# Camera quadcopter for inspection and security crews

## Who and why
- Crews inspect roofs, masts and fences, and now climb or hire a lift to do it.
- They need a small quadcopter with a three-axis stabilised camera and two rod antennas at the tail.
- The operator flies its own fleet and repairs it in its own workshop.
- Volume: 3,000 a year.

## Flight and camera
- 20 minutes in the air on one charge, at an average draw of 160 W. Supply is 14.8 V nominal, to suit the chargers in use.
- Full thrust at least 1.9 times the take-off weight, for gusts.
- 4K video. The camera looks straight down and 25° above the horizon, and stays level and on target through 30° of bank and 25° of heading, each way.
- It carries a 5 g push-on filter.
- The aircraft judges the distance of obstacles ahead, and holds its place low over the ground.

## Size, mass and knocks
- Take-off mass 1.4 kg at most.
- Packed with battery and antennas on and propellers off: within 380 × 220 × 180 mm.
- A hard landing puts 30 N on any one foot.

## Must fit
- The crews' 2.4 GHz radio: 54 × 44 × 11 mm, 45 g, holes 48 × 36 mm apart, 7 to 18 V, 5 W.
- Two rod antennas with SMA couplings (1/4-36 thread).
- USB-C for reading out recordings.

## In the field and the workshop
- Dry weather, dusty sites.
- Unpacking, packing and battery changes by hand, without tools.
- No propeller can be fitted to the wrong motor.
- A broken propeller, leg, arm or camera can be replaced without scrapping the fuselage.

---

**Twenty minutes from one pack**

Flight time sizes everything else, so I start there. I budget 1,100 g, but my running sum of the pieces stands at about 1,305 g, or 12.8 N, so each rotor must hover at 3.2 N. With 226 mm propellers I expect 3 N at 6,000 rpm for 0.044 N m. Four of them take 4 × 0.044 × 628 = 111 W at the shafts, about 148 W from the battery at 75% efficiency, and the electronics add some 12 W. That is the 160 W of the brief.

Propellers of 180 mm would shorten the arms, but rotor power rises as the diameter falls: 148 × 226/180 + 12 = 198 W. Larger ones would save power and lengthen the arms, and with them the landing moment. I drew 226 mm, which proves too small below.

14.8 V means four lithium-polymer cells in series. At 4,000 mAh they would hold 59 Wh: 22 minutes at 160 W until they are flat, with almost no reserve. I take cells 12 mm longer, which the case has room for. At 132 mm they hold about 4,400 mAh or 65 Wh: 24 minutes. That is still thin, and I come back to it.

At 9,000 rpm a rotor gives 6.7 N for 0.10 N m. A 950 rpm/V motor makes 0.010 N m per ampere, so it draws 10 A. Its rating is 0.06 N m continuous and 0.12 peak, so hover is continuous and full thrust is for gusts only. I buy stator, magnets and shaft, and machine base and bell myself, because I want the ground 3 mm shaft to run on upward and centre the propeller.

The rotor axes stand 306 mm apart across and 242 mm along. That leaves 16 mm between front and rear discs, and 5 to 6 mm between blade tips and fuselage.

**Arms that fit the case**

With the arms out, the pods alone span 2 × (153 + 14.5) = 335 mm by 2 × (121 + 14.5) = 271 mm, against 380 × 220 allowed. Detachable arms would need twelve motor contacts at 10 A, made and broken on dusty sites. Front arms that fold straight down would hang 137 + 14.5 = 151.5 mm below their pins, while the antennas stand 89 mm above them: about 240 mm, more than either short side of the packed size. So each arm swings aft on an upright pin, and lift and landing loads run along the pin, so they hardly turn the hinge. The rear arms fold 64°, then the front arms 108° outside them. The packed aircraft stays within 350 × 200 × 160 mm.

A sprung acetal plunger presses a 45° cam and holds the arm on a solid stop at either end. Against it stand the motor's 0.12 N m peak and perhaps 0.09 from drag at 15 m/s. Thrust helps by 0.075, because the pins lean 6° from the rotor axes, but at low thrust the two make up to 0.21 N m, and an arm that folds drops the aircraft. A spring of 1 mm wire would push with 29 N, which at 6.7 mm from the pin makes 0.20 N m: too little. With 1.2 mm wire the spring gives 53 N/mm × 1.1 mm = 58 N, or 0.39 N m. Passing the cam squeezes it 0.8 mm further, to 101 N and about 690 MPa in the wire, so it is pressed solid once when made and doesn't settle later. Half a millimetre of wear at the plunger would use up the margin, so the wear of nose and cam is to be tested.

A landing load of 30 N acts 134 mm from a front pin: 4.0 N m. The lugs bear on the pin 17 mm apart, so each takes 235 N, or about 20 MPa over 3 mm of a 4 mm pin. Glass-filled nylon (PA6-GF30) carries that: even moist, it breaks only at about 100 MPa. Each arm is a 15 × 13 mm aluminium tube, bonded over 20 mm spigots and pinned against twisting. Carbon fibre would save about 18 g over all four. I take aluminium, which is easily sawn and drilled.

Three motor wires run inside each tube in a heat-set coil, which pays out as the wires wrap round the hinge. The front arms also carry two wires for lights.

**Propellers that go on by hand, and only where they belong**

A nut would need a tool and would accept either propeller. Instead, the propeller is pushed down against an 11 N spring and turned 60°, and its lugs rise 0.6 mm into pockets. Drag holds them against end walls. The two hands have different boss and lug radii, so neither enters the other's lock.

**Holding the picture still**

The gimbal's order is yaw, roll, pitch, each driven directly by a hollow-shaft motor. Geared servos would bring backlash into the picture. The ranges are 30° of yaw and 35° of roll each way, and pitch from 104° down to 39° up. With 90° and 30° the camera would fall short in a bank: 25° of heading in a 30° bank uses up 14° of pitch, which would leave 76° down or 16° above the horizon.

Yaw is the hard axis. It carries about 109 g some 16 mm ahead of it: 17 mN m at 1 g sideways. A 5 g filter 50 mm ahead adds 2.5. The motor is rated at 20 and peaks at 40. On pitch, a thick zinc camera back balances the lens, so the filter's 1.3 mN m at 1 g is most of the load, against 10 rated.

Four silicone bellows carry the gimbal. At 1.25 N/mm each under about 120 g they bounce at 32 Hz, while the rotors turn at 100 Hz in hover, so roughly an eighth of the vertical shake gets through.

**What goes inside the fuselage**

A moulded nylon deck carries boards, radio and gimbal. The battery slides in below it from the tail, which leaves the roof free for the satellite antenna; a top hatch would not. Two squeeze latches hold it, and foam pads take up the play. The cell tabs face forward, so the flight current stays away from the compass.

One forward camera would need movement to judge distance. Two, 60 mm apart on a stiff aluminium bar, don't. A camera and range finder in the belly hold height and place.

The radio sits in the tail on its 48 × 36 mm holes. A fan ahead of it draws air over the vision processor's heat sink. The antennas screw onto jacks on ribbed humps, 50 mm apart and leaning back 35°, more than 10 mm clear of the rear discs.

**Making 3,000 a year**

That volume pays for moulds. The covers are PC-ABS, the lower shell, hinge pieces and pods PA6-GF30, legs plain PA6. Glass-filled nylon warps more than PC-ABS, so the lower shell's seams are to be checked on the first mouldings. They need draft, even walls and slides for the side openings, and hinge bores are reamed afterwards so that they run true. Gimbal frames are die-cast A380 with bearing and motor seats finished in a jig. Motor bases and bells are turned, since their bearing and shaft seats need one chucking. The two sheet pieces are laser-cut, which needs no press tool.

**Assembly and repair**

Each arm is built complete with its motor and pinned to its root. The roots settle on pilots in the lower shell, the deck comes down over them, and eight long screws clamp the stack. Nose, gimbal, top and tail follow, then antennas, battery and propellers.

A leg comes off with two screws. The gimbal comes off with three: the top cover is opened to free its video lead, and the other leads are unplugged while it hangs below the nose. An arm is slower: covers off, deck raised, motor wires unsoldered. I accept that for a joint with no plugs in the motor circuit.

**Against the brief**

- 20 minutes: to be tested, and likely missed if a reserve is kept. At about 175 W it uses 58 of 65 Wh, which leaves a tenth. At 160 W it would leave 18%, so a fuller reserve depends on the larger propellers below.
- 160 W: missed by about 9% on my mass sum. It holds at 3 N a rotor; 3.2 N takes 148 × (3.2/3)^1.5 + 12 = 175 W. That calls for 260 mm propellers on longer arms. These add some 20 g, which makes 3.25 N a rotor: 167 × 226/260 + 12 = 157 W, too close to trust before a hover test. The longer arms also leave their hinges at new angles, which are to be worked out.
- 14.8 V: met, 4 × 3.7 V. The pack has its own nine-contact plug, though, so a lead from it to the chargers in use is still to be worked out.
- Thrust: met as drawn on the estimated mass, 26.8/12.8 = 2.1 times the weight against 1.9. The 6.7 N a rotor is an estimate too, and the margin is barely a tenth, so a thrust stand must confirm it. At 1,325 g it is 26.8/13.0 = 2.1 times, to be measured with the larger propellers.
- Take-off mass: met as drawn at about 1,305 of 1,400 g by my sum, though above my own budget. The longer arms and larger propellers would bring it to about 1,325 g, which must be confirmed on the scales.
- Packed size: met as drawn, within 350 × 200 × 160 mm. With each rotor axis 17 mm further out and along, the arms add about 23 mm to the length and 22 to the width, so the front arms must fold slightly closer to stay within 380 × 220 × 180 mm.
- Camera: 4K met. In hover the angles are met all together: full bank and heading leave 39 - 14 = 25° above the horizon and 104 - 14 = 90° down. In cruise, tilted 6° forward, the camera reaches 33° above the horizon while the wings are level, but only 19° with full bank and heading, so the 25° are missed there. They take 25 + 14 + 6 = 45° up, where the lens ring would touch the gimbal's bracket at full yaw; the room under the nose is to be worked out. With the filter, yaw at 19.5 of 20 mN m has nothing to spare: the pieces it turns must be weighed before release, and a stronger yaw motor fitted if they exceed my 109 g. Roll is to be tested.
- Obstacles ahead and hovering low: fitted, to be tested.
- 30 N on a foot: met at the hinge lugs by the sum above; the rest of the path is to be tested. A touchdown at 1.5 m/s may reach 66 N, and I estimate that this would take a PC-ABS seat under a front root just past its yield. An arm could then work loose in flight, so the lower shell is PA6-GF30. That is about twice as strong even when moist, which leaves the seat at some 55% of its strength, or 65% with the longer arms. A drop test must confirm it.
- Radio, SMA and USB-C: met. The radio is drawn in place at 54 × 44 × 11 mm, and its 7 to 18 V span the four cells' 12 to 16.8 V. The jacks have the 1/4-36 thread, and the recordings are read through the USB-C socket.
- Dust: to be tested. The camera sits behind a bonded window, but the motors are open and the fan draws in outside air.
- Handling without tools: met. The battery latches take 9 N, the propellers a push of some 14 N, and the arms 101 × 6.7/116 = 6 N at the motor, before friction. Propellers on the right motors: met by the keyed locks, as one boss of 5.55 mm radius meets a 5.15 mm bore, and the other's 7.75 mm lugs meet 7.3 mm slots.
- Replaceable pieces: met, with the arm as the slow one.

The model that follows doesn't have the longer arms with their larger propellers, nor the 45° of upward pitch. Its release waits for both, for the charging lead and for the weighing of the gimbal, to meet your brief, and for the tests of the arm springs and shell seats, for safety.

design.py (build123d, millimetres) builds the pieces and their assembly, and ends with product, the parts list, where each made piece names the folder of its shop programs. Its other words: bodies: what moves as one, the first standing still; joins: how the copies of a body hold; joints: a tree, each at 0 in the pose drawn; holds_by: the pair that keeps a setting, or hand, or load; loose: taken away before the rest moves; stops: copies that meet at the end of a range; followers: pushed along until they touch; springs: their two ends; cables: drawn only; order: each copy with the way it comes from, and how far; show: about six seconds of the product at work; yearly: how many are made in a year; spec: the ratings, loads, sizes and flows of such a product; drives: what moves each axis; tools: tool points with their payload; balances: it walks, flies, swims or balances. Part 1 of 4:

FILE: design.py
"""Camera quadcopter with a three-axis gimbal and two tail antennas. The nose points to -y, the aircraft's left to +x."""

import math
from functools import cache

from build123d import *


# ---------------------------------------------------------------- layout
TRACK, FRONT_Y, REAR_Y = 153, -121, 121  # rotor axes
FRONT_SEAT, REAR_SEAT = 60, 48  # motor seats over the floor
BODY = Location((0, 0, 55), (-6, 0, 0))  # the fuselage sits nose-up, and is level in cruise
GIMBAL = Location((0, -113, 37))  # where the roll and pitch axes cross

# ---------------------------------------------------------------- fuselage, in its own frame
WALL, SEAM, DRAFT = 1.5, 0.3, 1
ROOT_R, CORNER_R, DECK_R = 0.6, 0.75, 0.5  # fillets at the roots of ribs, where they meet, and on the crowded deck
SHUT_OFF = 5  # the lean of an edge along which a mould's halves shut
NOSE_Y, NOSE_SEAM, BAY_Y, TAIL_SEAM, TAIL_Y = -120, -54, -63, 70, 133
TOP_SEAM, TAIL_RIM, BELLY_LINE, BAY_TOP = 25, 14.5, -21, -8.2
WAIST, PLUMB, TUCK = 10, 20, 3  # the sides tuck in below the waist; shell and covers are equally wide at PLUMB
HULL_ROWS = [  # y, half width, belly, crown, half width of the top, drop to its edge, shoulder
    (BAY_Y, 42, -29.5, 32.8, 30, 1.3, 24.3), (-20, 42, -31, 36.5, 32, 2, 26.5), (30, 42, -31.5, 38.2, 33, 2.5, 27.3),
    (85, 42, -31.5, 36.8, 32.5, 2.2, 26), (TAIL_Y, 40.5, -30.5, 32, 31, 1.5, 22.5)]
TOP_R, SHOULDER_R, BELLY_R, HULL_END_R = 14, 11, 9, 6.5
NOSE_ROWS = [  # the same, then the radii at the top edge and the shoulder
    (NOSE_Y, 37.5, 4.2, 23, 21, 0.3, 21, 8, 7), (-98, 39.8, 0.6, 27.6, 23.5, 0.6, 21.5, 5, 7),
    (-76, 41.2, -3.4, 31, 26.5, 1, 22.7, 6, 8), (NOSE_SEAM, 42, -7.9, 33.7, 30.4, 1.4, 24.8, 14, 11)]
NOSE_WAIST, CHIN_R, NOSE_EDGE_R = 13.2, 6.5, 2.6
NOSE_FACE, NOSE_SWEEP, NOSE_CREASE_R = 21.5, 17, 5  # half width of the flat face; the lens pads sweep back from it at a crease
CHIN_LINE = ((37.6, -114.5, 7.1), (40.7, -54, -4.7))
EYE_X, EYE_Y, EYE_Z, EYE_D, EYE_FLARE = 30, -116, 14, 12, 18
BUTTON_Y, BUTTON_D = 21, 14
LINE_W, LINE_DEPTH = 0.6, 0.4  # panel lines
PORT_Y, PORT_Z, USB_Z = (-12, 6), (-4.5, 8.5), 3
PANEL_Y, PANEL_Z, RIDGE_Z = (-13.5, 31), (-10.5, 9.8), (12.6, 16.6)
BAY_LINES = ((-58, -15), (-42, BELLY_LINE))  # upright lines under each front arm: y, and how far down
BROW_X, BROW_Z, RUN_OUT = 20.5, 20.2, ((39.2, NOSE_SEAM + 1), (38, -70))  # a line over the nose's face; the top seam runs out on each of its shoulders
RECESS_Y, POCKET_Y, POCKET_Z = 43, (51.5, 88), (-17.8, 9)  # lines round the rear arm roots
SLOT_Y, SLOT_Z, SLOT_H = (101, 124), 19, 1.8  # air outlets in the tail
ANTENNA_SEAT, ANTENNA_RISE, ANTENNA_L, ANTENNA_GRIP = (25, 142.7, 23.8), 55, 79.5, 15
JACK_HOLE = 6.5  # for an SMA bulkhead jack, 1/4-36
HUMP_ROOM, HUMP_WALL, HUMP_PAD, HUMP_Y, HUMP_TOP = 8.3, 2, 2.5, (122, 147.8), 27.4  # each jack stands on a hollow hump, whose walls key its hexagon
VENT_X, VENT_ZS = 14, (17.6, 20.9, 24.2)  # more outlets in the rear face

# the inside of the fuselage
DECK, DECK_TOP, BOARD_Z, BOARD_T = 13, 14.5, 17.5, 1.2
TONGUE_X, TONGUE_Y, TUNNEL_X, TUNNEL_Y = 30.5, -104.8, 27.4, (-38, 112)
OPENING_X, OPENING_Y, DAMPER_BAY_X, DAMPER_BAY_Y = 30.8, -107.5, (6.9, 19), -117.2  # under the nose, for the gimbal and its front dampers
LIP_Y, LIP_Z, LIP_DEPTH, LIP_T, SEAL = -51.5, 26, 2.3, 1.1, (2.5, 1.2)  # the nose laps under the top cover, which squeezes a foam strip by a third
TOP_EDGE, TAIL_EDGE = TAIL_SEAM - SEAM, TAIL_SEAM + SEAM / 3  # where the top cover ends and the tail cover begins
TOP_GATE_X, TAIL_GATE_X, GATE_Z, GATE_LIP = 16, -16, 33.5, (9, 1.3)  # each of the two is gated on a lip under its roof, where the vestige stands free
USB_WIRE_HOLE, SENSOR_WIRE_HOLE, SENSOR_PLUG = (34.5, 14), (-34.5, 7), (-20.5, 7)
TOWER_X, TOWER_YS = 33, (-23, 44, 96)
ESC_Y, ESC_SIZE, ESC_PITCH = -35, (48, 58), 30.5  # the standard 30.5 mm controller pattern
MAIN_Y, MAIN_SIZE, MAIN_HOLES = 28, (52, 62), (44, 54)
DRIVER_Y, DRIVER_SIZE, DRIVER_HOLES = -80.5, (56, 28), (48, 20)
GNSS_Y, GNSS_Z, GNSS_T, GNSS_SIZE, GNSS_HOLES, PATCH_Y = 36, 29.8, 1, (44, 50), (37, 40), 46
SINK_Y, SINK_Z, SINK_ENDS, SINK_POST, FIN_H = 22, 21.3, (-12, 19.6), 29, 6.6
VISION, VISION_LEDGE, COAX_PITCH = (26, 22), 6, 9  # the module's three camera sockets lie on a ledge ahead of the heat sink
PHASE_X, PHASE_YS, PHASE_PITCH, LIGHT_PADS_Y = 21.6, (-41, -29), 4, -50  # the motors' solder pads
INERTIAL_Y, SATELLITE_PLUG = 49, (13.5, 47)
POWER_PLUGS, GIMBAL_LINK_PLUGS, PLUG_TOP = ((0, -10), (-8, 1)), ((10, -70.3), (9, 1)), 22.8  # the two ends of each link between boards
GIMBAL_PLUGS = {"camera": (-4.5, -88.5), "pitch": (5, -88.5), "roll": (-12, -79.5), "yaw": (0, -79.5)}  # under the gimbal board, in the deck's window
FAN_Y, BULKHEAD_X, BULKHEAD_Y, RADIO_Y, RADIO_HOLES = 66, 35.4, 63.6, 96, (48, 36)
NOSE_POST, NOSE_TAB, CHIN_POST, CHIN_TAB, SPAR_TOP = (27.3, -49.5), (27.4, 28.7), (3.6, -105), (2.4, 3.9), 19.5
STEREO_X, STEREO_Y, STEREO_Z, STEREO_T, STEREO_PIN_X, STEREO_PIN, STEREO_BODY = 14, -99.5, 19, 1.2, 20, 2, 8.5
SENSOR_Y, SENSOR_PITCH, SENSOR_Z = 22, 48, -24.7
PACK_X, PACK_Y, PACK_Z, PACK_WALL = 27, (-52, 132), (-21.2, 12.6), 1.3
GUIDE_X, GUIDE_W, GUIDE_H, GUIDE_END, GUIDE_END_D = 12, 1.3, 1.6, 40, 3.8  # a rib under the pack lets it in one way up only; the sprue stands on its round end
BLADE_XS, SIGNAL_X, SIGNAL_PINS = (-7.5, -4.5, -1.5, 1.5, 4.5, 7.5), 10, {"KEY": 0, "PACK_SDA": 2, "PACK_SCL": -2}  # three blades a pole; a row of pins for the power button and the pack's SMBus
CELL, CELL_Y = (50, 132, 7.1), 27  # tabs forward, so that the flight current stays at the plug, far from the compass; 2.8 is free above for swelling
PACK_BOARD, CELL_PAD, CELL_SPACER = (34, 29.5, 4), (7, 28, 1.5), (6, 26)
PLUG_Y, PLUG_Z, PLUG_X, PLUG_GAP, GRIP_Y, GRIP_X = -57, 7.4, 11.6, 0.6, 100, 19.4
# six foam pads, squeezed by 30% with 9 N each, hold the 420 g pack down on its rails and back against its latches
BAY_PAD, PAD_GAP, TOP_PADS = (6, 12, 2), 1.4, [(23.5, -14), (23.5, 92)]
STOP_X, STOP_Y, STOP_Z, STOP_TRAVEL = 18.4, PACK_Y[0] - PAD_GAP + 0.15, 6, 0.4  # the front pads' seats, whose draft opens the gap to PAD_GAP
SIDE_GUIDE_YS, SIDE_GUIDE_PLAY = (-30, 92), 0.1  # ribs in the tunnel centre the pack before the blades enter
LATCH_T, LATCH_H, LATCH_TAB = 3.3, 9, 10

# ---------------------------------------------------------------- arms; a pod's origin is the middle of its motor seat, with +x outward
TUBE_D, TUBE_BORE, SPIGOT_D, SPIGOT_L, SPIGOT_BORE, PIN_AT = 15, 13, 12.8, 20, 8.8, 8
SPIGOT_FILLET, TUBE_CHAMFER = 1, 0.7  # at each spigot's shoulder, and in each mouth of a tube; the epoxy fills the mouth and bonds the tube's end too
FRONT_BORE, FRONT_MOUTH, FRONT_FUNNEL, ROOT_BOSS = 6.4, (11, 0.8), (-1, 4.8), 7.4  # a front knuckle's cable way narrows under its shoulder
FRONT_ROOT, REAR_ROOT = (42, -53.5, 2), (42, 68, -3)  # where the arms leave the left side, in the fuselage's frame
COLLAR_D, FRONT_COLLAR, REAR_COLLAR = 18.6, 7, 17
BLOCK_X, BLOCK_Y, BLOCK_Z = (36.8, 50), (57, 85), (-16, 6)
FLANGE_X, FLANGE_Y, FLANGE_TOP = (42.1, 43.7), (55.4, 86.6), 8.3  # a step round each rear root covers its window's gap
# each root is clamped between two towers of the lower shell and the deck, which take the arm's bending as a couple
FRONT_ROOT_SCREWS, REAR_ROOT_SCREWS, FRONT_ROOT_FOOT, FRONT_BOSS_TOP = ((27.3, -57.5), (34.5, -35)), ((34, 61.3), (34, 80.7)), -7.4, 22
ROOT_TOWER_D, SEAT_PILOT, SEAT_PILOT_H, SEAT_PLAY, SEAT_TAPER = 8.3, 5, 1.3, 0.1, 3  # round each screw, tower and deck enter the root with a tapered pilot that takes the shear
ROOT_LIFT = SEAT_PILOT_H + 0.1  # the windows leave so much room for a root to pass over the towers' pilots
ROOT_TOWERS = [((side * x, y), top) for screws, top in ((FRONT_ROOT_SCREWS, FRONT_ROOT_FOOT), (REAR_ROOT_SCREWS, BLOCK_Z[0])) for side in (1, -1) for x, y in screws]
FRONT_WIRE_HOLE, REAR_WIRE_HOLE, REAR_BORE, REAR_MOUTH = (32, -46.5), (34, 71), 7.6, 5.4
ARM_DROP = 3.5  # the arm's axis meets the rotor's this far under the motor seat
POD_D, POD_H, POD_TOP, POD_COLLAR = 29, 8.5, 2, 26
POD_STEP, POD_RING, ROOT_RING = 2.2, 22, 3.5  # a step round each skirt, and a ring line on both collars of a front arm
STRIP_H, STRIP_ARC, LIGHT_T = 4.1, 78, 0.8
STRIP_GATE = (11.8, 26)  # radius and angle: a lug inside the strip takes the gate, where the vestige stands free
LEG_TOP, LEG_D, FOOT_D, FOOT_R, FOOT_H, LEG_WALL = -15, 15, 9.8, 10, 1.9, 1.3
LEG_LEAN = {True: (15.5, 215), False: (14, 232)}  # front and rear: from upright, and which way in plan on the left side
LEG_SCREW_R, LEG_SCREW_SEAT, LEG_SCREW_HOLE, STUD_D, STUD_H = 10.2, -12, 1.9, 3.2, 1.2  # a stud round each screw locates the leg

# ---------------------------------------------------------------- fold hinges: each arm's knuckle swings aft between two lugs of its root
HINGE_AT = {True: (41.5, -41.5, 1.6), False: (45.8, 78, -5)}  # front and rear: the middle of the left pin, in the fuselage's frame
FOLD, DETENT_WAY = {True: 108, False: 64}, {True: 52, False: 42}  # how far the arm folds, and which way in plan its plunger pushes
HINGE_PIN, PIN_PLAY, PIN_GRIP, PIN_LEAD_IN = (4, 20), 0.05, 0.02, 0.3  # an ISO 8742 pin: its ends run in the lugs, and its grooved middle bites into the knuckle
KNUCKLE_R, LUG_GAP, FRONT_LUG, END_PLAY, HINGE_PLAY, HINGE_DRAFT = 5, 14, 3, 0.25, 0.3, 0.6
BARREL_END = (LUG_GAP - END_PLAY) / 2
CAM_R, CAM_FLANK, NOSE_R, NOSE_AT = 6, 45, 1.5, 6.7  # at either end of the fold the plunger's nose lies on a flank of the cam, and presses the arm on its stop
CAM_FOOT, CAM_FLAT = 4.6, 28  # each flank runs on into a flat of the barrel, so that the nose never bottoms: its radius and angle
CAM_LIFT = CAM_R + NOSE_R - NOSE_AT
PLUNGER_HEAD, PLUNGER_STEM, PLUNGER_PLAY = (6.6, 6, 1.4), (3.2, 9), 0.2  # the head is wider than its pocket is high, so the nose goes in upright only
DETENT_SPRING = (1.2, 5.8, 8, 9.1)  # wire, outside, fitted and free length; drawn as the tube that its coils fill
SPRING_SEAT = NOSE_AT + PLUNGER_HEAD[2] + DETENT_SPRING[2]
POCKET_ROOF = PLUNGER_HEAD[1] + PLUNGER_PLAY - LUG_GAP / 2
DETENT_Z, HOUSING_TOP = (POCKET_ROOF - LUG_GAP / 2) / 2, POCKET_ROOF + 1.2
FLY_STOP, HOUSING_SIDE = -5.1, 4.8  # the sides of the plunger's housing; the knuckle lies on the first in flight
HEEL_X, HEEL_REACH, HEEL_Z = {True: 41.6, False: FLANGE_X[1]}, {True: 9.4, False: 8.6}, {True: (-3, 8.3), False: (-9, 1.7)}  # folded, the knuckle's heel lies on this face of the root
ROOT_PARTING = {True: -LUG_GAP / 2, False: 0}  # over the pin's middle: a root is widest here
CHEEK_FOOT = 3  # a front root's cheek, which takes the heel, stands in the wall from this height up
NECK_CORES = {True: [(45.6, -46.4, 3)], False: [(47.3, 69.2, -7), (47.3, 72.6, -7), (51.2, 79.6, -3.5)]}  # blind holes from underneath even out a knuckle's walls: x, y and floor
NECK_CORE_D = 2.2
DOOR_Y, DOOR_T, DOOR_PROUD, BLOCK_WALL = 59.6, 1.5, 0.25, 1.3  # a rear knuckle's plate closes the block's outer face
ROOT_VENT = (62.5, 73.5, -11.8)  # under each rear arm: from, to, and its upper edge
COIL_R, COIL_QUARTERS = 3.9, {True: 10, False: 6}  # the wires lie coiled in each tube, and pay out as the arm folds

# ---------------------------------------------------------------- rotor motors, 2208 outrunners; heights over the motor seat
MOTOR_D, FLANGE_H, LAND_H, STEM_D, STEM_H = 28.6, 2.4, 4.5, 9, 15
MOTOR_HOLES = [(8, 45), (9.5, 135), (8, 225), (9.5, 315)]  # the standard M3 pattern of 16 and 19 mm, as radius and angle
LEAD_HOLE = (-8.3, 0, 4.2)
STACK_Z, STACK_H, STATOR_D = 5.9, 8, 22
RING_Z, RING_BORE = (2.9, 14.8), 26.4
BELL_TOP, NECK_D, NECK_TOP = 18.4, 15.4, 21.5
SHAFT_D, SHAFT_Z, PILOT_D = 3, (-2, 30.9), 3.05  # the ground shaft runs on up and centres lock plate and propeller
PLATE_D, PLATE_TOP, CUP_D, CUP_FLOOR, CUP_TOP = 19.4, 24, 18.4, 23.3, 27.6
LOCK_KEYS = {1: (5, 7.75), -1: (5.55, 7.15)}  # by hand, the radii of the propeller's boss and lugs: the one's boss and the other's lugs don't enter the wrong lock
LUG_ANGLES, LUG_ARC, LUG_Z, LOCK_TURN, POCKET_DEPTH, LOCK_PLAY = (30, 150, 270), 32, (24.2, 25.8), 60, 0.6, 0.15
LOCK_SCREW_R, SPRING_ROOF, PILOT_Z = 5.3, 29.4, 25
HUB_D, HUB_Z, CAP_D, CAP_Z, CAP_ROOF = 19.4, (28.6, 31), 22.4, (29.9, 33.3), 31.8
PROP_Z = sum(HUB_Z) / 2
BLADE_ROWS = [  # radius, chord, thickness, angle, sweep, rise; the tips pass 5 mm from the nose and 6 from the tail
    (11, 7, 2.2, 0, 0, 0), (14, 8.5, 2.2, 5, -0.2, -0.1), (19, 15.5, 2.2, 9, -1.2, -0.9), (26, 26.5, 2.2, 10.5, -2.6, -2),
    (35, 33, 2.1, 11, -3, -2.4), (48, 29, 1.9, 11.5, -2, -2), (66, 22.5, 1.7, 11.5, -1, -1.2), (85, 16.5, 1.5, 11.5, -0.3, -0.5),
    (102, 11.5, 1.3, 11, 0, 0.2), (110, 9, 1.2, 10.5, 0, 0.4), (113, 5, 1.1, 10, 0, 0.5)]
BLADE_CAMBER = 0.08  # of the chord beyond the root's

# ---------------------------------------------------------------- gimbal, about the crossing of roll and pitch
CAMERA_X, CAMERA_Z, CAMERA_Y, CAMERA_SPLIT, CAMERA_R = 17, 17.6, (-14.5, 13.5), 8, 4
BARREL_D, BARREL_Y, BARREL_SEAT, WINDOW_D, WINDOW_Y = 32.4, (-26, -17), 27, 16, -21.6
CAMERA_SCREW, MODULE_SCREW, MODULE_Y = (12.6, 13.6), 13.4, 3
PANCAKE_D, PANCAKE_H, YAW_MOTOR_H, PANCAKE_BORE, ROTOR_SCREW_R, STATOR_SCREW_R = 20, 8, 12, 5.5, 6, 7
MOTOR_PILOT, MOTOR_PILOT_H, PILOT_CORE = 8, 1.6, 7.4  # a spigot at each end centres a motor in a reamed hole
DRUM_D, DRUM_NECK, DRUM_SHOULDER, DRUM_PLATE, CAP_END = 27.4, 23.8, 6.5, 1.6, 12.6  # heights along a motor's axis, from its rotor's face
DRUM_GROOVE, BARREL_GROOVE = 0.9, 0.8  # rings between each drum and its cap, and behind the lens ring
TAB_T, TAB_H, BAR_Y, BAR_SCREW, BAR_DOWEL, DOWEL = 3, 14, (22, 26), 2, 5.2, (1.5, 5)
BAR_DRAFT, DOWEL_HOLE, DOWEL_SLOT = 3, 1.51, (1.9, 1.53)  # in the roll bar's pocket; a fork arm's hole and slot for the dowels
RISER_HOLE, RISER_HOLE_AT = 6, 17.3  # cable way
YAW_RANGE, ROLL_RANGE, OVERTRAVEL, YAW_STOP_R = 30, 35, 3, 17.8  # stops end both axes just past their ranges
YAW_Y, DISH_D, DISH_Z, YAW_SEAT = 24, 27, (21.5, 27), 23.3
MOUNT_Z, MOUNT_T, MOUNT_X, MOUNT_BACK, MOUNT_RIB, SHEET_T = 28, 1.6, 30, 48.3, 33.4, 1.5  # the bracket lies above all that the side drums sweep
DAMPERS = [(x * side, y) for side in (1, -1) for x, y in ((12.5, 2.3), (21, 17))]  # evenly round the sprung mass, whose centre lies midway between the pairs
DAMPER_SEAT, SEAT_T, SEAT_D, DAMPER_NECK, DAMPER_BUTTON = 30.4, 1.2, 9.6, 4.6, (6.4, 1.2)  # a raised seat keeps each lower button out of the drums' way
MOUNT_SCREWS, MOUNT_PAD = [(27, -86.5, 3.15), (-27, -86.5, 3.15), (-4, -68.3, 5.05)], 2.7  # in the fuselage's frame
CHEEK_X, CHEEK_Y, CHEEK_Z = (23.6, 29.6), (32.5, 47.5), {1: 4, -1: 12}  # the slotted block left of the camera, and the short one on its right


# ================================================================ helpers
UP = (Align.CENTER, Align.CENTER, Align.MIN)
CUT, KEEP, SIDES = Mode.SUBTRACT, Mode.INTERSECT, (1, -1)


def slope(degrees):
    return math.tan(math.radians(degrees))


def polar(radius, degrees):
    return radius * math.cos(math.radians(degrees)), radius * math.sin(math.radians(degrees))


def corners(pitch, y=0):
    return [(i * pitch[0] / 2, y + j * pitch[1] / 2) for i in SIDES for j in SIDES]


def slab(x=(-200, 200), y=(-200, 200), z=(-200, 200)):
    (x0, x1), (y0, y1), (z0, z1) = sorted(x), sorted(y), sorted(z)
    return Solid.make_box(x1 - x0, y1 - y0, z1 - z0, Plane((x0, y0, z0)))


def pin(d, start, end, at=(0, 0), draft=0.5, plane=Plane.XY):
    """A round post or core pin along the plane's normal: d across at start, narrowing by its draft towards end."""
    base, length = Plane(plane.from_local_coords((*at, start)), x_dir=plane.x_dir, z_dir=plane.z_dir * (1 if end > start else -1)), abs(end - start)
    return Solid.make_cone(d / 2, d / 2 - length * slope(draft), length, base) if draft else Solid.make_cylinder(d / 2, length, base)


def rounded_loop(points, inset=0.0):
    """A closed wire through anticlockwise corners (u, v, radius), moved inward by inset."""
    spots, arcs = [Vector(u, v) for u, v, _ in points], []
    for k, corner in enumerate(spots):
        back, on = (spots[k - 1] - corner).normalized(), (spots[(k + 1) % len(spots)] - corner).normalized()
        half, inward = math.radians(back.get_angle(on)) / 2, (back + on).normalized()
        move = inset if on.cross(back).Z > 0 else -inset
        corner, radius = corner + inward * (move / math.sin(half)), max(points[k][2] - move, 0.15)
        arcs.append((corner + back * (radius / math.tan(half)), corner + inward * (radius / math.sin(half) - radius), corner + on * (radius / math.tan(half))))
    return Wire([edge for k, arc in enumerate(arcs) for edge in (Edge.make_three_point_arc(*arc), Edge.make_line(arc[2], arcs[(k + 1) % len(arcs)][0]))])


def oblong(u, v, radius):
    return [(u[1], v[0], radius), (u[1], v[1], radius), (u[0], v[1], radius), (u[0], v[0], radius)]


def both_sides(left):
    return [*left, *[(-u, v, r) for u, v, r in reversed(left)]]


def drafted(points, start, end, draft=DRAFT, inset=0.0, plane=Plane.XY):
    """A rounded outline drawn along the plane's normal from start to end, narrowing by its draft."""
    first = plane.offset(start) * rounded_loop(points, inset)
    if not draft:
        return Solid.extrude(Face(first), plane.z_dir * (end - start))
    return Solid.make_loft([first, plane.offset(end) * rounded_loop(points, inset + abs(end - start) * slope(draft))], ruled=True)


def rib(a, b, thick, start, end, draft=0.5):
    """An upright rib from a to b in plan, thick at its root."""
    run = Vector(*b) - Vector(*a)
    return drafted(oblong((0, run.length), (-thick / 2, thick / 2), 0.3 * thick), start, end, draft, plane=Plane(Vector(*a), x_dir=run, z_dir=(0, 0, 1)))


def blended(body, features, radius=ROOT_R, mode=Mode.ADD, height=0, top=-200):
    """The body with the features added or cut, and a fillet along each edge where they meet that is so high and reaches above top."""
    joined = (body.cut(*features) if mode == CUT else body.fuse(*features)).solid()
    return joined.fillet(radius, [e for e in new_edges(body, *features, combined=joined) if e.bounding_box().size.Z >= height and e.bounding_box().max.Z > top])


def webbed(solids, radius=CORNER_R):
    """Ribs and posts as one solid, filleted where they meet side by side."""
    return blended(solids[0], solids[1:], radius, height=4)


def sector(radii, angles, start, end, draft=0.0):
    """A piece of a ring about z, from start to end, narrowing by its draft."""
    def outline(z, inset):
        (low, high), arcs = sorted(angles), []
        for r in (radii[0] + inset, radii[1] - inset):
            turn = math.degrees(inset / r)
            arcs.append([Vector(*polar(r, a), z) for a in (low + turn, (low + high) / 2, high - turn)])
        inner, outer = arcs
        return Wire([Edge.make_three_point_arc(*outer), Edge.make_line(outer[2], inner[2]), Edge.make_three_point_arc(*inner[::-1]), Edge.make_line(inner[0], outer[0])])

    if not draft:
        return Solid.extrude(Face(outline(start, 0)), (0, 0, end - start))
    return Solid.make_loft([outline(start, 0), outline(end, abs(end - start) * slope(draft))], ruled=True)


def half_section(points):
    """The face to revolve about z, from (radius, z) points; a third number rounds that corner."""
    face = Face(Wire.make_polygon([(p[0], 0, p[1]) for p in points]))
    for r, z, radius in (p for p in points if len(p) == 3):
        face = face.fillet_2d(radius, [face.vertices().sort_by_distance((r, 0, z))[0]])
    return face


def turned(points, plane=Plane.XY):
    return plane * Solid.revolve(half_section(points), 360, Axis.Z)


def tapped(d, pitch, start, thread, depth, at=(0, 0), plane=Plane.XY):
    """A blind tapped hole that goes in along the plane's normal."""
    core = (d - pitch) / 2
    return turned([(0, 0), (d / 2, 0), (d / 2, thread), (core, thread), (core, depth), (0, depth + core * slope(31))], Plane(plane.from_local_coords((*at, start)), z_dir=plane.z_dir))


def closed_loft(wires, inset):
    solid = Solid.make_loft(wires)
    ends = solid.faces().sort_by(Axis.Y)
    return solid.fillet(HULL_END_R - inset, ends[0].edges() + ends[-1].edges())


def station(y, lean=0):
    return Plane((0, y - PLUMB * slope(lean), 0), x_dir=(1, 0, 0), z_dir=(0, -1, slope(lean)))


@cache
def tub(inset=0.0):
    """The lower fuselage as one solid, inset from its skin, and carried on above its rim."""
    wires = []
    for y, half, belly, *_ in HULL_ROWS:
        end = (y == TAIL_Y) - (y == BAY_Y)
        side = [(half - TUCK, belly, BELLY_R), (half + (WAIST - PLUMB) * slope(0.8), WAIST, 60), (half + (45 - PLUMB) * slope(0.8), 45, BELLY_R)]
        wires.append(station(y - end * inset, end * DRAFT) * rounded_loop(both_sides(side), inset))
    return closed_loft(wires, inset)


@cache
def roof(inset=0.0):
    """The upper fuselage as one solid, inset from its skin, and carried on below its rim."""
    wires = []
    for y, half, _, crown, top, drop, shoulder in HULL_ROWS:
        end = (y == TAIL_Y) - (y == BAY_Y)
        side = [(half + PLUMB * slope(0.8), 0, BELLY_R), (half + (PLUMB - shoulder) * slope(0.8), shoulder, SHOULDER_R), (top, crown - drop, TOP_R)]
        wires.append(station(y - end * inset, -end * DRAFT) * rounded_loop([*side, (0, crown, 250), *both_sides(side)[3:]], inset))
    return closed_loft(wires, inset)


def nose_section(half, belly, crown, top, drop, shoulder, top_r, shoulder_r):
    side = [(half - 0.05 * (NOSE_WAIST - belly), belly, CHIN_R), (half, NOSE_WAIST, 20), (half - 0.02 * (shoulder - NOSE_WAIST), shoulder, shoulder_r), (top, crown - drop, top_r)]
    return [*side, (0, crown, 250), *both_sides(side)[4:]]


@cache
def nose(inset=0.0):
    """The nose as one solid, inset from its skin, and carried on behind its rim."""
    wires = [station(y + 0.5 * ((y == NOSE_SEAM) - (y == NOSE_Y))) * rounded_loop(nose_section(*row), inset) for y, *row in NOSE_ROWS]
    front = NOSE_Y + inset
    plan = both_sides([(NOSE_FACE, front, NOSE_CREASE_R), (60, front + (60 - NOSE_FACE) * slope(NOSE_SWEEP), 1), (60, 0, 1)])
    solid = (Solid.make_loft(wires) & drafted(plan, -50, 50, 0)).solid()
    rim = [e for e in solid.edges() if e.bounding_box().max.Y < NOSE_Y + 9 and not (e.geom_type == GeomType.LINE and e.bounding_box().size.Z > 9)]
    return solid.fillet(NOSE_EDGE_R - inset, rim)


def flip(point, side):
    return Vector(point[0] * side, *point[1:])


def arm_ends(front, side=1):
    """Where an arm leaves the fuselage, and where its axis meets the rotor's."""
    root = (BODY * Pos(flip(FRONT_ROOT if front else REAR_ROOT, side))).position
    return root, Vector(side * TRACK, FRONT_Y if front else REAR_Y, (FRONT_SEAT if front else REAR_SEAT) - ARM_DROP)


def arm_plane(front, side=1):
    """At an arm's root, with z along the arm and x downward."""
    root, end = arm_ends(front, side)
    way = (end - root).normalized()
    return Plane(root, x_dir=way.cross(way.cross(Vector(0, 0, 1))), z_dir=way)


def pod_place(front, side=1):
    root, end = arm_ends(front, side)
    return Plane(end + Vector(0, 0, ARM_DROP), x_dir=Vector(end.X - root.X, end.Y - root.Y), z_dir=(0, 0, 1)).location


def root_plane(front):
    """The left arm's plane in the fuselage's frame."""
    return Plane(BODY.inverse() * arm_plane(front).location)


def hinge_plane(front):
    """In the fuselage's frame: in the middle of the left arm's hinge pin, with z along it; the plunger comes from -x."""
    return Plane(HINGE_AT[front], x_dir=(*polar(1, DETENT_WAY[front]), 0), z_dir=(0, 0, 1))


def collar_plane(front):
    """In a pod's frame: on the rotor's axis, with z along the arm towards the fuselage and x downward."""
    arm = Plane(pod_place(front).inverse() * arm_plane(front).location)
    return Plane((0, 0, -ARM_DROP), x_dir=arm.x_dir, z_dir=-arm.z_dir)


def tube_length(front):
    root, end = arm_ends(front)
    return (end - root).length - POD_COLLAR - (FRONT_COLLAR if front else REAR_COLLAR)


def leg_plane(front, side=1):
    """In a pod's frame: at the top of the leg, with z down along it."""
    lean, way = LEG_LEAN[front]
    x, y = polar(slope(lean), way - pod_place(front).orientation.Z)
    return Plane((0, 0, LEG_TOP), z_dir=(x, y * side, -1))


def leg_length(front):
    """So long that the foot's dome just meets the floor."""
    return ((FRONT_SEAT if front else REAR_SEAT) + LEG_TOP - FOOT_R) / math.cos(math.radians(LEG_LEAN[front][0])) + FOOT_R - FOOT_H


# ================================================================ fuselage
def sideways(points, side, inset=0.0, reach=(34, 60)):
    """An outline in y and z, drawn through one side wall."""
    return drafted(points, reach[0] * side, reach[1] * side, 0, inset, Plane.YZ)


def panel_line(points, side):
    return sideways(points, side, -LINE_W / 2) - sideways(points, side, LINE_W / 2)


def port_outline():
    (y0, y1), (z0, z1) = PORT_Y, PORT_Z
    return [(y1, z0, 5), (y1, z1, 1), (y0, z1, 1), (y0, z0, 1.5)]


def shell_openings(side):
    """All that is cut through one side of the lower shell: the arms' windows and the port."""
    y, z = FRONT_ROOT[1:]
    top = z + 9.7 + ROOT_LIFT
    # behind a front collar the window takes in the hinge's barrel and cheek
    _, pin_y, pin_z = HINGE_AT[True]
    barrel, cheek, sill, step = KNUCKLE_R + HINGE_PLAY, HEEL_REACH[True] + HINGE_PLAY, pin_z - LUG_GAP / 2 - FRONT_LUG - 0.15, CHEEK_FOOT - 0.2
    collar = [(pin_y + barrel, sill, 0.3), (pin_y + barrel, step, 0.3), (pin_y + cheek, step, 0.3), (pin_y + cheek, top, 0.6), (y - 25, top, 1), (y - 25, z - 9.7, 1),
              (y + 1, z - 9.7, 0.3), (y + 2, sill, 0.3)]
    windows = [sideways(collar, side, reach=(38.5, 60)), sideways(oblong(BLOCK_Y, (BLOCK_Z[0], BLOCK_Z[1] + ROOT_LIFT - 0.1), 0.6), side, -0.25, (37.5, 60))]
    return windows + [sideways(port_outline(), side, reach=(37.5, 60))] * (side > 0)


def shell_rims(down=0.0):
    return [slab(z=(TOP_SEAM - down, 90)), slab(y=(TAIL_SEAM, 200), z=(TAIL_RIM - down, 90)), slab(y=(-200, NOSE_SEAM), z=(BAY_TOP - down, 90))]


def battery_mouth():
    x, low = PACK_X + 0.3, PACK_Z[0] - 0.3
    return drafted(both_sides([(x, low, 1), (x + 50 * slope(0.55), low + 50, 1)]), -TAIL_Y + 3.5, -TAIL_Y - 40, 0, plane=Plane.XZ)


def guide_groove():
    """Through the sill and the cross ribs, for the rib under the pack"""
    half = GUIDE_END_D / 2 + 0.5
    return drafted(oblong((GUIDE_X - half, GUIDE_X + half), (PACK_Z[0] - GUIDE_H - 0.5, PACK_Z[0] + 1), 0.4), 0, -TAIL_Y - 40, 0, plane=Plane.XZ)


def tower(x, y, d=7.7, top=DECK):
    return pin(d, -32, top, (x, y), 0.55)


def seat_pilot(at, seat, way):
    """Stands on the seat of an arm's root, upward or downward."""
    return pin(SEAT_PILOT, seat, seat + way * SEAT_PILOT_H, at, SEAT_TAPER)


def seat_socket(at, seat, way):
    """The pilot's room in a root: deeper than it, with a lead-in."""
    r, deep = (SEAT_PILOT + SEAT_PLAY) / 2, SEAT_PILOT_H + 0.2
    return turned([(0, 0), (r + 0.15, 0), (r - 0.15 * slope(SEAT_TAPER), 0.15), (r - deep * slope(SEAT_TAPER), deep), (0, deep)], Plane((*at, seat), z_dir=(0, 0, way)))


def tower_tie(at, top):
    """Runs round an arm's tower, and narrows from there into the nearest wall"""
    r, taper, way = ROOT_TOWER_D / 2 + 0.15, 25, (0, -1) if at[1] < PACK_Y[0] else (at[0], 0)
    side = [(u, r / math.cos(math.radians(taper)) - u * slope(taper), radius) for u, radius in ((7, 0.5), (-r, r - 0.01))]
    return drafted([*side, *[(u, -v, radius) for u, v, radius in side[::-1]]], -32, top - 1.2, 0.55, plane=Plane((*at, 0), x_dir=way, z_dir=(0, 0, 1)))


def shell_room():
    """The lower shell's hollow, round its battery rails, cross ribs, screw towers and the sensor's bosses"""
    floor, ties = -31.2, [tower_tie(*row) for row in ROOT_TOWERS]
    grid = [rib((side * 19, -50), (side * 19, 129), 1.25, floor, PACK_Z[0]) for side in SIDES] + [rib((-19, y), (19, y), 1.2, floor, -25) for y in (-30, 100)]
    grid += [rib((-x, y), (x, y), 1.25, floor, PACK_Z[0] - 0.7) for x, y in REAR_ROOT_SCREWS]  # the rear arms' towers are tied to each other
    posts = [tower(side * TOWER_X, y) for side in SIDES for y in TOWER_YS] + [pin(5, floor, SENSOR_Z, (0, SENSOR_Y + side * SENSOR_PITCH / 2)) for side in SIDES]
    return blended(tub(WALL), [webbed(grid + ties[4:]), *ties[:4], *posts], mode=CUT)


def make_lower_shell():
    towers = [(side * TOWER_X, y) for side in SIDES for y in TOWER_YS]
    with BuildPart() as shell:
        add(tub())
        add(shell_room(), mode=CUT)
        add([*shell_rims(), battery_mouth()], mode=CUT)
        add([solid for at, top in ROOT_TOWERS for solid in (pin(ROOT_TOWER_D - 0.5, top - 1.2, top, at), seat_pilot(at, top, 1))])
        add(drafted(oblong((SENSOR_WIRE_HOLE[1] - 2.5, SENSOR_WIRE_HOLE[1] + 2.5), (-28.5, -15), 1), -21, -17, 0, plane=Plane.YZ), mode=CUT)  # the sensor's lead crosses a rail
        add(guide_groove(), mode=CUT)
        add([tower(*at, 5.5, DECK - WALL) for at in towers] + [pin(2.5, DECK - 2, DECK, at, 0) for at in towers], mode=CUT)
        add([tower(*at, 5.5, top - WALL) for at, top in ROOT_TOWERS] + [pin(2.8, top - 2, top + SEAT_PILOT_H, at, 0) for at, top in ROOT_TOWERS], mode=CUT)
        add([pin(1.8, SENSOR_Z, -30, (0, SENSOR_Y + side * SENSOR_PITCH / 2)) for side in SIDES], mode=CUT)
        add([pin(8.4, -33, -29, (0, SENSOR_Y + y), 0) for y in (-13, 0, 13)], mode=CUT)  # downward windows
        for side in SIDES:
            recess = panel_line(oblong((RECESS_Y, 100), (-40, TAIL_RIM + LINE_W), 6), side) & slab(y=(0, TAIL_SEAM + 1), z=(BELLY_LINE + 2, 30))
            belly = slab((34 * side, 60 * side), (-57, 127), (BELLY_LINE - LINE_W / 2, BELLY_LINE + LINE_W / 2))
            lines = [recess, belly, *[panel_line(outline, side) for outline in (oblong(PANEL_Y, PANEL_Z, 1.5), oblong(PANEL_Y, RIDGE_Z, 1.9), oblong(POCKET_Y, POCKET_Z, 3))]]
            lines += [slab((34 * side, 60 * side), (y - LINE_W / 2, y + LINE_W / 2), (low, FRONT_ROOT[2])) for y, low in BAY_LINES]
            for line in lines:
                add(line - tub(LINE_DEPTH), mode=CUT)
            add(shell_openings(side), mode=CUT)
    return shell.part


PORT_LEAN, PORT_SKIN, BARB_CREST = 4, 41.2, 2.1  # the side wall at the port: its lean, and its x at z = 0
STRAP_Y, STRAP_Z, ANCHOR_X, ANCHOR_L = -4, (-4.3, -3.2), (29.6, 31), 24
PORT_TRAVEL = PORT_SKIN - WALL + STRAP_Z[0] * slope(PORT_LEAN) - ANCHOR_X[1]


def port_layer(outline, *levels):
    """Follows the leaning wall; each level is a depth under the skin and an inset."""
    return Solid.make_loft([Plane((PORT_SKIN - depth, 0, 0), x_dir=(0, 1, 0), z_dir=(1, 0, -slope(PORT_LEAN))) * rounded_loop(outline, inset) for depth, inset in levels], ruled=True)


def port_hollow(inset=0.0):
    return port_layer(oblong((PORT_Y[0] + 1.4, PORT_Y[1] - 4.2), (PORT_Z[0] + 1.4, PORT_Z[1] - 1.4), 1.5), (4, inset), (1.3 + inset, inset + 0.1))


def make_port_cover():
    """Its soft barb is ramped both ways. A nail lifts it by the lip at its rear edge, and it then hangs on a strap whose cross bar stays behind the wall."""
    edge, notch = PORT_Y[1], (USB_Z - 1, USB_Z + 4)
    with BuildPart() as cover:
        add(port_layer(port_outline(), (0.1, 0.1), (WALL + 0.1, 0.05), (BARB_CREST, -0.45), (3, 0.1)))
        add(port_hollow(), mode=CUT)
        add([port_layer(oblong((edge - 1.8, edge + 2), notch, 0.4), (-1, 0), (1.9, 0)), port_layer(oblong((edge - 3, edge + 2), notch, 0.4), (1, 0), (1.9, 0))], mode=CUT)
        add([slab((ANCHOR_X[0], PORT_SKIN - 2.8), (STRAP_Y - 1.5, STRAP_Y + 1.5), STRAP_Z), drafted(oblong(ANCHOR_X, (STRAP_Y - ANCHOR_L / 2, STRAP_Y + ANCHOR_L / 2), 0.4), *STRAP_Z, 0)])
    return cover.part


def cover_ribs(ys, rim):
    """Ribs under a cover; their ends reach into the lower shell and locate it"""
    ribs = [rib((-side, y), (side * 42, y), 1.35, 38, rim - 2.5) for y in ys for side in SIDES]
    return (ribs[0].fuse(*ribs[1:]) & roof(WALL / 3)) - [roof(3.8), *[slab((side * 40.1, side * 50), z=(0, rim + SEAM)) for side in SIDES]]


def gate_lip(x, edge):
    """Hangs under a cover's roof at the tail seam, and is cut flush with the cover's edge"""
    wide, thick = GATE_LIP
    return rib((x - wide / 2, edge), (x + wide / 2, edge), 2 * thick, 38, GATE_Z - 0.8, DRAFT) & roof(WALL / 3)


def make_top_cover():
    bosses, posts, seat = [(side * TOWER_X, y) for side in SIDES for y in TOWER_YS[:2]], corners(GNSS_HOLES, GNSS_Y), GNSS_Z + GNSS_T
    with BuildPart() as cover:
        add(roof())
        add(roof(WALL), mode=CUT)
        add(gate_lip(TOP_GATE_X, TOP_EDGE))
        add(slab(y=(NOSE_SEAM, TOP_EDGE), z=(TOP_SEAM + SEAM, 60)), mode=KEEP)
        add([cover_ribs((-40, -6), TOP_SEAM), cover_ribs((62,), TOP_SEAM)])  # the last laps the bulkhead round the fan
        inner = [pin(5, 38, DECK_TOP, at) for at in bosses] + [pin(4.2, 38, seat, at) for at in posts] + [pin(BUTTON_D + 3, 39, 35.5, (0, BUTTON_Y), DRAFT)]
        add([solid & roof(WALL / 3) for solid in inner])
        add([pin(1.9, DECK_TOP, 31, at) for at in bosses] + [pin(1.45, seat, 35.3, at) for at in posts], mode=CUT)
        add(pin(BUTTON_D + 0.3, 40, 34, (0, BUTTON_Y), 0), mode=CUT)
    return cover.part

def tail_slot(side):
    return sideways(oblong(SLOT_Y, (SLOT_Z - SLOT_H / 2, SLOT_Z + SLOT_H / 2), SLOT_H / 2 - 0.05), side, reach=(36.5, 60))


def jack_plane(side):
    """On a jack's seat, with z along the antenna."""
    along = Vector(0, *polar(1, ANTENNA_RISE))
    return Plane(flip(ANTENNA_SEAT, side), x_dir=along.cross(Vector(1, 0, 0)), z_dir=along)


def tail_vents():
    return [drafted(oblong((-VENT_X, VENT_X), (z - SLOT_H / 2, z + SLOT_H / 2), SLOT_H / 2 - 0.05), 4 - TAIL_Y, -TAIL_Y - 30, 0, plane=Plane.XZ) for z in VENT_ZS]


def antenna_hump(side, wall=0.0, pad=0.0):
    """Behind the tail wall, under a jack's sloping seat; with a wall and a pad it is the room inside, which is open below."""
    x, half, rim = side * ANTENNA_SEAT[0], HUMP_ROOM / 2 + HUMP_WALL, TAIL_RIM + SEAM
    block = drafted(oblong((x - half, x + half), HUMP_Y, 3.2), rim, HUMP_TOP - wall, 0.6, wall)
    return block - jack_plane(side) * slab(z=(-pad, 50))


def hump_ribs(side):
    """Carry a hump's side walls on inside the cover, up to its roof."""
    xs = [side * ANTENNA_SEAT[0] + k * (HUMP_ROOM + HUMP_WALL + 0.1) / 2 for k in SIDES]
    return [rib((x, HUMP_Y[0]), (x, TAIL_Y + 1), 1.7, 36, TAIL_RIM) for x in xs]


def make_tail_cover(drilled=True):
    bosses, lip = [(side * TOWER_X, TOWER_YS[2]) for side in SIDES], TOP_SEAM + 0.4
    above = slab(y=(TAIL_EDGE, 200), z=(TAIL_RIM + SEAM, 60))
    with BuildPart() as cover:
        add(blended(roof() & above, [antenna_hump(side) for side in SIDES], CORNER_R, top=TAIL_RIM + 1))  # the humps
        add(blended(roof(WALL) & slab(z=(DECK_TOP + 0.1, 60)), [*hump_ribs(1), *hump_ribs(-1), *[pin(5, 38, DECK_TOP, at) for at in bosses]], mode=CUT, top=TAIL_RIM + 1), mode=CUT)
        add([pin(5, 38, DECK_TOP, at) - above for at in bosses] + [gate_lip(TAIL_GATE_X, TAIL_EDGE) & above])
        add([pin(1.9, DECK_TOP, 29.5, at) for at in bosses], mode=CUT)
        for side in SIDES:
            add(slab((33 * side, 60 * side), z=(lip - LINE_W, lip)) - roof(LINE_DEPTH), mode=CUT)
            add(tail_slot(side), mode=CUT)
        level = cover.edges().filter_by_position(Axis.Z, lip - 0.01, lip + 0.01)
        chamfer([e for e in level if e.length > 1 and roof().shell().distance_to(e @ 0.5) < 0.01], 0.25)  # the line's upper lip
        for side in SIDES:
            add(antenna_hump(side, HUMP_WALL, HUMP_PAD), mode=CUT)
            if drilled:
                add(pin(JACK_HOLE, -HUMP_PAD, 0, draft=0, plane=jack_plane(side)), mode=CUT)
        add(tail_vents(), mode=CUT)
    return cover.part


def nose_openings():
    """Under the nose for the gimbal, and at each side for an arm's collar."""
    (inner, outer), front = DAMPER_BAY_X, DAMPER_BAY_Y
    bay = [(inner - 0.1, OPENING_Y, 0.5), (inner, front, 3.5), (outer, front, 3.5), (outer + 0.2, OPENING_Y, 3)]
    under = drafted(both_sides([*bay, (OPENING_X, OPENING_Y, 6), (OPENING_X + 1.5, -20, 1)]), -40, 6.5, 0)
    (x, y, z), way = FRONT_ROOT, root_plane(True).z_dir
    notch = rounded_loop([(y + 20, z - 10.6, 1), (y + 20, z + 10.6, 1), (y - 11.5, z + 9.5, 9.4), (y - 11.5, z - 9.5, 9.4)])
    left = Solid.extrude(Pos(way * -14) * Face(Plane.YZ.offset(x) * notch), way * 50)
    roots = drafted(both_sides([(35.4, NOSE_SEAM - 5.2, 0.8), (39, NOSE_SEAM, 0.8), (39, -40, 0.8)]), -20, -4, 0)  # clears the roots
    return [under, roots, left, left.mirror(Plane.YZ)]


def chin_plane():
    """Along the left chin line, with z outward and a little downward."""
    start, end = map(Vector, CHIN_LINE)
    return Plane(start, x_dir=end - start, z_dir=(end - start).cross(Vector(slope(12), 0, 1)))


def chin_line(side):
    """Flared, so that its lower lip is no feather edge."""
    line = drafted(oblong((0, 80), (-LINE_W / 3, LINE_W / 3), 0.15), -0.8, 3, -13.5, plane=chin_plane())
    return line if side > 0 else line.mirror(Plane.YZ)


def seam_run_out(side):
    """A line whose floor leaves the shoulder, so that it fades out forward."""
    (back, front), middle = RUN_OUT, TOP_SEAM + SEAM / 2
    plan = Wire.make_polygon([flip((*at, middle - LINE_W / 2), side) for at in (back, front, (45, front[1]), (45, back[1]))])
    return Solid.extrude(Face(plan), (0, 0, LINE_W))


def seam_prism(depth, start, end, draft=0.6):
    """The nose's last section, at that depth under the skin, drawn along y."""
    return drafted(nose_section(*NOSE_ROWS[-1][1:]), -start, -end, draft, depth, Plane.XZ)


def nose_lip():
    """Reaches back under the top cover from shoulder to shoulder, and runs out forward into the roof"""
    edge, above = NOSE_SEAM - SEAM, drafted(oblong((-60, 60), (LIP_Z, 60), 1), -LIP_Y, 100, -0.6, plane=Plane.XZ)
    lip = seam_prism(LIP_DEPTH, edge, LIP_Y, 0).fuse(nose(WALL / 3) & slab(y=(-100, edge)))
    return (lip & above) - seam_prism(LIP_DEPTH + LIP_T, LIP_Y, -100)


def make_roof_seal():
    """At its free thickness, as it lies on the nose's lip"""
    ends = (NOSE_SEAM - SEAM, NOSE_SEAM - SEAM + SEAL[0])
    return (seam_prism(LIP_DEPTH - SEAL[1], *ends, 0) - seam_prism(LIP_DEPTH, *ends, 0)) & slab(z=(LIP_Z + 0.3, 60))


def make_nose_cover():
    (x, y), (chin_x, chin_y) = NOSE_POST, CHIN_POST
    with BuildPart() as cover:
        add(nose())
        add([nose(WALL), slab(y=(NOSE_SEAM - SEAM, 0)), *nose_openings()], mode=CUT)
        add(nose_lip())
        for side in SIDES:
            eye = (side * EYE_X, EYE_Z)
            add(pin(EYE_D + 3, -NOSE_Y, -EYE_Y - 3.6, eye, DRAFT, Plane.XZ) & nose(WALL / 3))
            add([pin(EYE_D + 0.2, -EYE_Y - 2.4, -NOSE_Y + 1, eye, -0.5, Plane.XZ), pin(9.4, -EYE_Y - 5, -EYE_Y, eye, 0, Plane.XZ)], mode=CUT)
            add(pin(EYE_D + 0.1, -EYE_Y - 0.4, -NOSE_Y + 1, eye, -EYE_FLARE, Plane.XZ), mode=CUT)
            # a tab, filled in up to the lip, reaches back under the top cover and is screwed to a post of the frame
            ramp = drafted(oblong((side * x - 2.7, side * x + 2.7), (NOSE_TAB[0] - 0.2, 36), 0.4), SEAM - NOSE_SEAM, 100, -0.55, plane=Plane.XZ)
            add([ramp & nose(WALL / 3), drafted(oblong((side * x - 2.5, side * x + 2.5), NOSE_TAB, 0.4), -y - 2.8, 1 - NOSE_SEAM, -0.55, 0.03, Plane.XZ)])
            add(drafted(oblong((side * x - 2.4, side * x + 2.4), (NOSE_TAB[0] + 0.5, 36), 0.4), -LIP_Y, 1 - NOSE_SEAM, -0.55, plane=Plane.XZ) & seam_prism(LIP_DEPTH + 0.3, NOSE_SEAM - 2, LIP_Y, 0))
            add(pin(2, 26, 30, (side * x, y), 0), mode=CUT)
            add([chin_line(side) - nose(LINE_DEPTH), seam_run_out(side)], mode=CUT)
        add(drafted(oblong((-BROW_X, BROW_X), (BROW_Z - LINE_W / 2, BROW_Z + LINE_W / 2), 0.25), -NOSE_Y - LINE_DEPTH, 1 - NOSE_Y, -5, plane=Plane.XZ), mode=CUT)
        # another tab, in the chin, is screwed to two posts under the frame's tongue
        add(drafted(oblong((-chin_x - 2.5, chin_x + 2.5), CHIN_TAB, 0.4), -chin_y - 2.3, 112, -0.55, 0.04, Plane.XZ) & nose(0.1))
        add([pin(2, 0, 5, (side * chin_x, chin_y), 0) for side in SIDES], mode=CUT)
    return cover.part


def make_lens_bezel():
    with BuildPart() as bezel:
        add(turned([(3.5, 0), (EYE_D / 2, 0), (EYE_D / 2, 2.6, 0.3), (5, 2.6), (4.05, 1.7), (4.05, 0.9), (3.5, 0.9)]))  # the bore is wider than the lens barrel behind it
    return bezel.part


def make_button():
    """Its origin is the end of its stem, on the switch."""
    r = BUTTON_D / 2
    with BuildPart() as button:
        add(turned([(0, 0), (1.2, 0), (1.25, 2.9), (r - 1.2, 2.9), (r - 1.1, 0.9), (r + 1, 0.9), (r + 1, 1.9), (r, 1.9), (r, 4.1, 0.6), (0, 4.25)]))
    return button.part


def mount_post_cores():
    return [pin(2.7, DECK_TOP + DECK_R, z + 7.5, (x, y)) for x, y, z in MOUNT_SCREWS]


def pad_pockets(wall=0.0):
    """Under the deck, for the pads on the pack's lid; with a wall, the blisters over them."""
    (wide, long, _), top = BAY_PAD, PACK_Z[1] + PAD_GAP + wall
    return [drafted(oblong((side * x - wide / 2, side * x + wide / 2), (y - long / 2, y + long / 2), 0.8), DECK + wall, top, 2, -0.2 - wall) for side in SIDES for x, y in TOP_PADS]


def pack_stops():
    """A wall backs the battery socket. At each end it turns back to a pad's seat, whose two flanges stop the pack before plug and socket meet."""
    (x, y, z), low, half, wall = MOUNT_SCREWS[2], STOP_Z - BAY_PAD[1] / 2 - 0.5, BAY_PAD[0] / 2 + 0.15, PLUG_Y - 6.1
    inner, outer, tip, thick = STOP_X - half, STOP_X + half, PACK_Y[0] - STOP_TRAVEL, 1.4
    left = [(inner, wall - WALL, 1.5), (inner, STOP_Y - WALL, CORNER_R), (outer, STOP_Y - WALL, CORNER_R), (outer, PLUG_Y - 4, 0.4), (outer + thick, PLUG_Y - 4, 0.4), (outer + thick, tip, 0.4), (outer, tip, 0.2),
            (outer, STOP_Y, 0.6), (inner, STOP_Y, 0.6), (inner, tip, 0.2), (inner - thick, tip, 0.4), (inner - thick, wall, CORNER_R)]
    post = webbed([pin(5.2, DECK, z, (x, y)), rib((x, y), (x, wall - 0.3), 3.6, DECK, z + 1)])
    return webbed([drafted(both_sides(left), DECK, low, 0.5), post], ROOT_R)


def tunnel_wall(side):
    """With the two posts that press on a rear root."""
    x = side * (TUNNEL_X + WALL / 2)
    posts = [solid for u, y in REAR_ROOT_SCREWS for solid in (pin(7.2, DECK, BLOCK_Z[1], (side * u, y)), rib((side * u, y), (side * (TUNNEL_X + 0.5), y), 1.5, DECK, BLOCK_Z[1] + 0.4))]
    return webbed([rib((x, TUNNEL_Y[0]), (x, TUNNEL_Y[1]), WALL, DECK, -10), *posts], ROOT_R)


def spar(side):
    """Carries the tongue, and with it the gimbal, back to the tunnel's wall, by a front root's boss and the nose's post."""
    boss_x, boss_y = FRONT_ROOT_SCREWS[0]
    ribs = [rib((side * x, front), (side * x, back), 1.5, DECK_TOP, SPAR_TOP) for x, front, back in ((TONGUE_X - 1.3, -93, boss_y), (boss_x, boss_y, TUNNEL_Y[0] + 10))]
    return webbed([*ribs, pin(4.4, DECK_TOP, NOSE_TAB[0], (side * NOSE_POST[0], NOSE_POST[1])), pin(5.5, DECK_TOP, FRONT_BOSS_TOP, (side * boss_x, boss_y))])


def make_inner_frame():
    """Deck, battery tunnel and posts"""
    tip = [(CHIN_POST[0] + 2.8, CHIN_POST[1] - 2.8, 2), (CHIN_POST[0] + 4.4, TONGUE_Y, 1)]
    deck = both_sides([*tip, (TONGUE_X - 6, TONGUE_Y, 3), (TONGUE_X, -94, 3), (TONGUE_X, -72, 2), (39.4, -66, 2), (39.4, 90, 9), (37.8, 125, 5), (PACK_X, 128, 2), (PACK_X, TAIL_Y - 0.4, 0.6)])
    posts = [(at, BOARD_Z) for at in corners((ESC_PITCH, ESC_PITCH), ESC_Y) + corners(MAIN_HOLES, MAIN_Y) + corners(DRIVER_HOLES, DRIVER_Y) + corners(RADIO_HOLES, RADIO_Y)]
    posts += [((side * x, y), top) for side in SIDES for x, y, top in ((SINK_POST, SINK_Y, SINK_Z), (STEREO_X, STEREO_Y, STEREO_Z))]
    seats = [((side * x, y), seat) for screws, seat in ((FRONT_ROOT_SCREWS, DECK), (REAR_ROOT_SCREWS, BLOCK_Z[1])) for side in SIDES for x, y in screws]
    with BuildPart() as frame:
        add(drafted(deck, DECK, DECK_TOP, 0))
        add([pin(5, DECK_TOP, top, at, DRAFT) for at, top in posts])
        add([pin(5.2, DECK, z, (x, y)) for x, y, z in MOUNT_SCREWS[:2]] + [pack_stops()])
        for side in SIDES:
            add([tunnel_wall(side), spar(side)] + [pin(5.5, DECK_TOP, FRONT_BOSS_TOP, (side * x, y)) for x, y in FRONT_ROOT_SCREWS[1:]])
            add(pin(4.4, DECK, CHIN_TAB[1], (side * CHIN_POST[0], CHIN_POST[1])))
            # the bulkhead makes the fan draw through the front bay; the leads pass beside it
            add(rib((side * 10.2, BULKHEAD_Y), (side * BULKHEAD_X, BULKHEAD_Y), 1.6, DECK_TOP, 38) & roof(WALL + 0.5))
        fillet([e for face in frame.faces().sort_by(SortBy.AREA)[-2:] for wire in face.inner_wires() for e in wire.edges()], DECK_R)
        add(pad_pockets(WALL))
        for side in SIDES:
            add([rib((side * (PACK_X + SIDE_GUIDE_PLAY + 0.75), y - 3), (side * (PACK_X + SIDE_GUIDE_PLAY + 0.75), y + 3), 1.5, DECK, 0) for y in SIDE_GUIDE_YS])
            add([pin(3.6, DECK_TOP, STEREO_Z, (side * STEREO_PIN_X, STEREO_Y), DRAFT), pin(STEREO_PIN - 0.15, STEREO_Z, STEREO_Z + 2, (side * STEREO_PIN_X, STEREO_Y), 2)])  # locates the stereo bar
            add([rib((side * 4, FAN_Y + k * 3.75), (side * 11.4, FAN_Y + k * 3.75), 1.3, DECK_TOP, 18) for k in SIDES])
            add(rib((side * 10.8, FAN_Y - 3.75), (side * 10.8, FAN_Y + 3.75), 1.3, DECK_TOP, 17.5))
        add([seat_pilot(at, seat, -1) for at, seat in seats])
        add([pin(2.7, seat, seat - SEAT_PILOT_H, at, 0) for at, seat in seats] + pad_pockets(), mode=CUT)
        add([pin(1.8, top, DECK, at) for at, top in posts] + [pin(1.85, z, z + 7.5, (x, y)) for x, y, z in MOUNT_SCREWS] + mount_post_cores(), mode=CUT)
        for side in SIDES:
            add(pin(1.45, NOSE_TAB[0], NOSE_TAB[0] - 5, (side * NOSE_POST[0], NOSE_POST[1])), mode=CUT)
            add(pin(1.45, CHIN_TAB[1], CHIN_TAB[1] + 5, (side * CHIN_POST[0], CHIN_POST[1])), mode=CUT)
            add([pin(2.1, BLOCK_Z[1], FRONT_BOSS_TOP, (side * x, y), 0) for x, y in FRONT_ROOT_SCREWS + REAR_ROOT_SCREWS], mode=CUT)
        with BuildSketch(Plane.XY.offset(DECK - DECK_R)):
            with Locations([(side * TOWER_X, y) for side in SIDES for y in TOWER_YS] + [(TOWER_X, sum(PORT_Y) / 2 + k * 7) for k in SIDES]):
                Circle(1.25)
            with Locations([(side * x, y) for side in SIDES for x, y in (FRONT_WIRE_HOLE, REAR_WIRE_HOLE)]):
                Circle(3.6)
            with Locations(USB_WIRE_HOLE, SENSOR_WIRE_HOLE):
                Circle(3)
            for y, width, length in ((-86, 41, 20), (PLUG_Y + 0.2, 2 * PLUG_X + 1.6, 12.6), (ESC_Y + 3, 20, 22), (MAIN_Y, 36, 42)):
                with Locations((0, y)):
                    RectangleRounded(width, length, 1.5)
        extrude(amount=DECK_TOP - DECK + 2 * DECK_R, mode=CUT)
    return frame.part
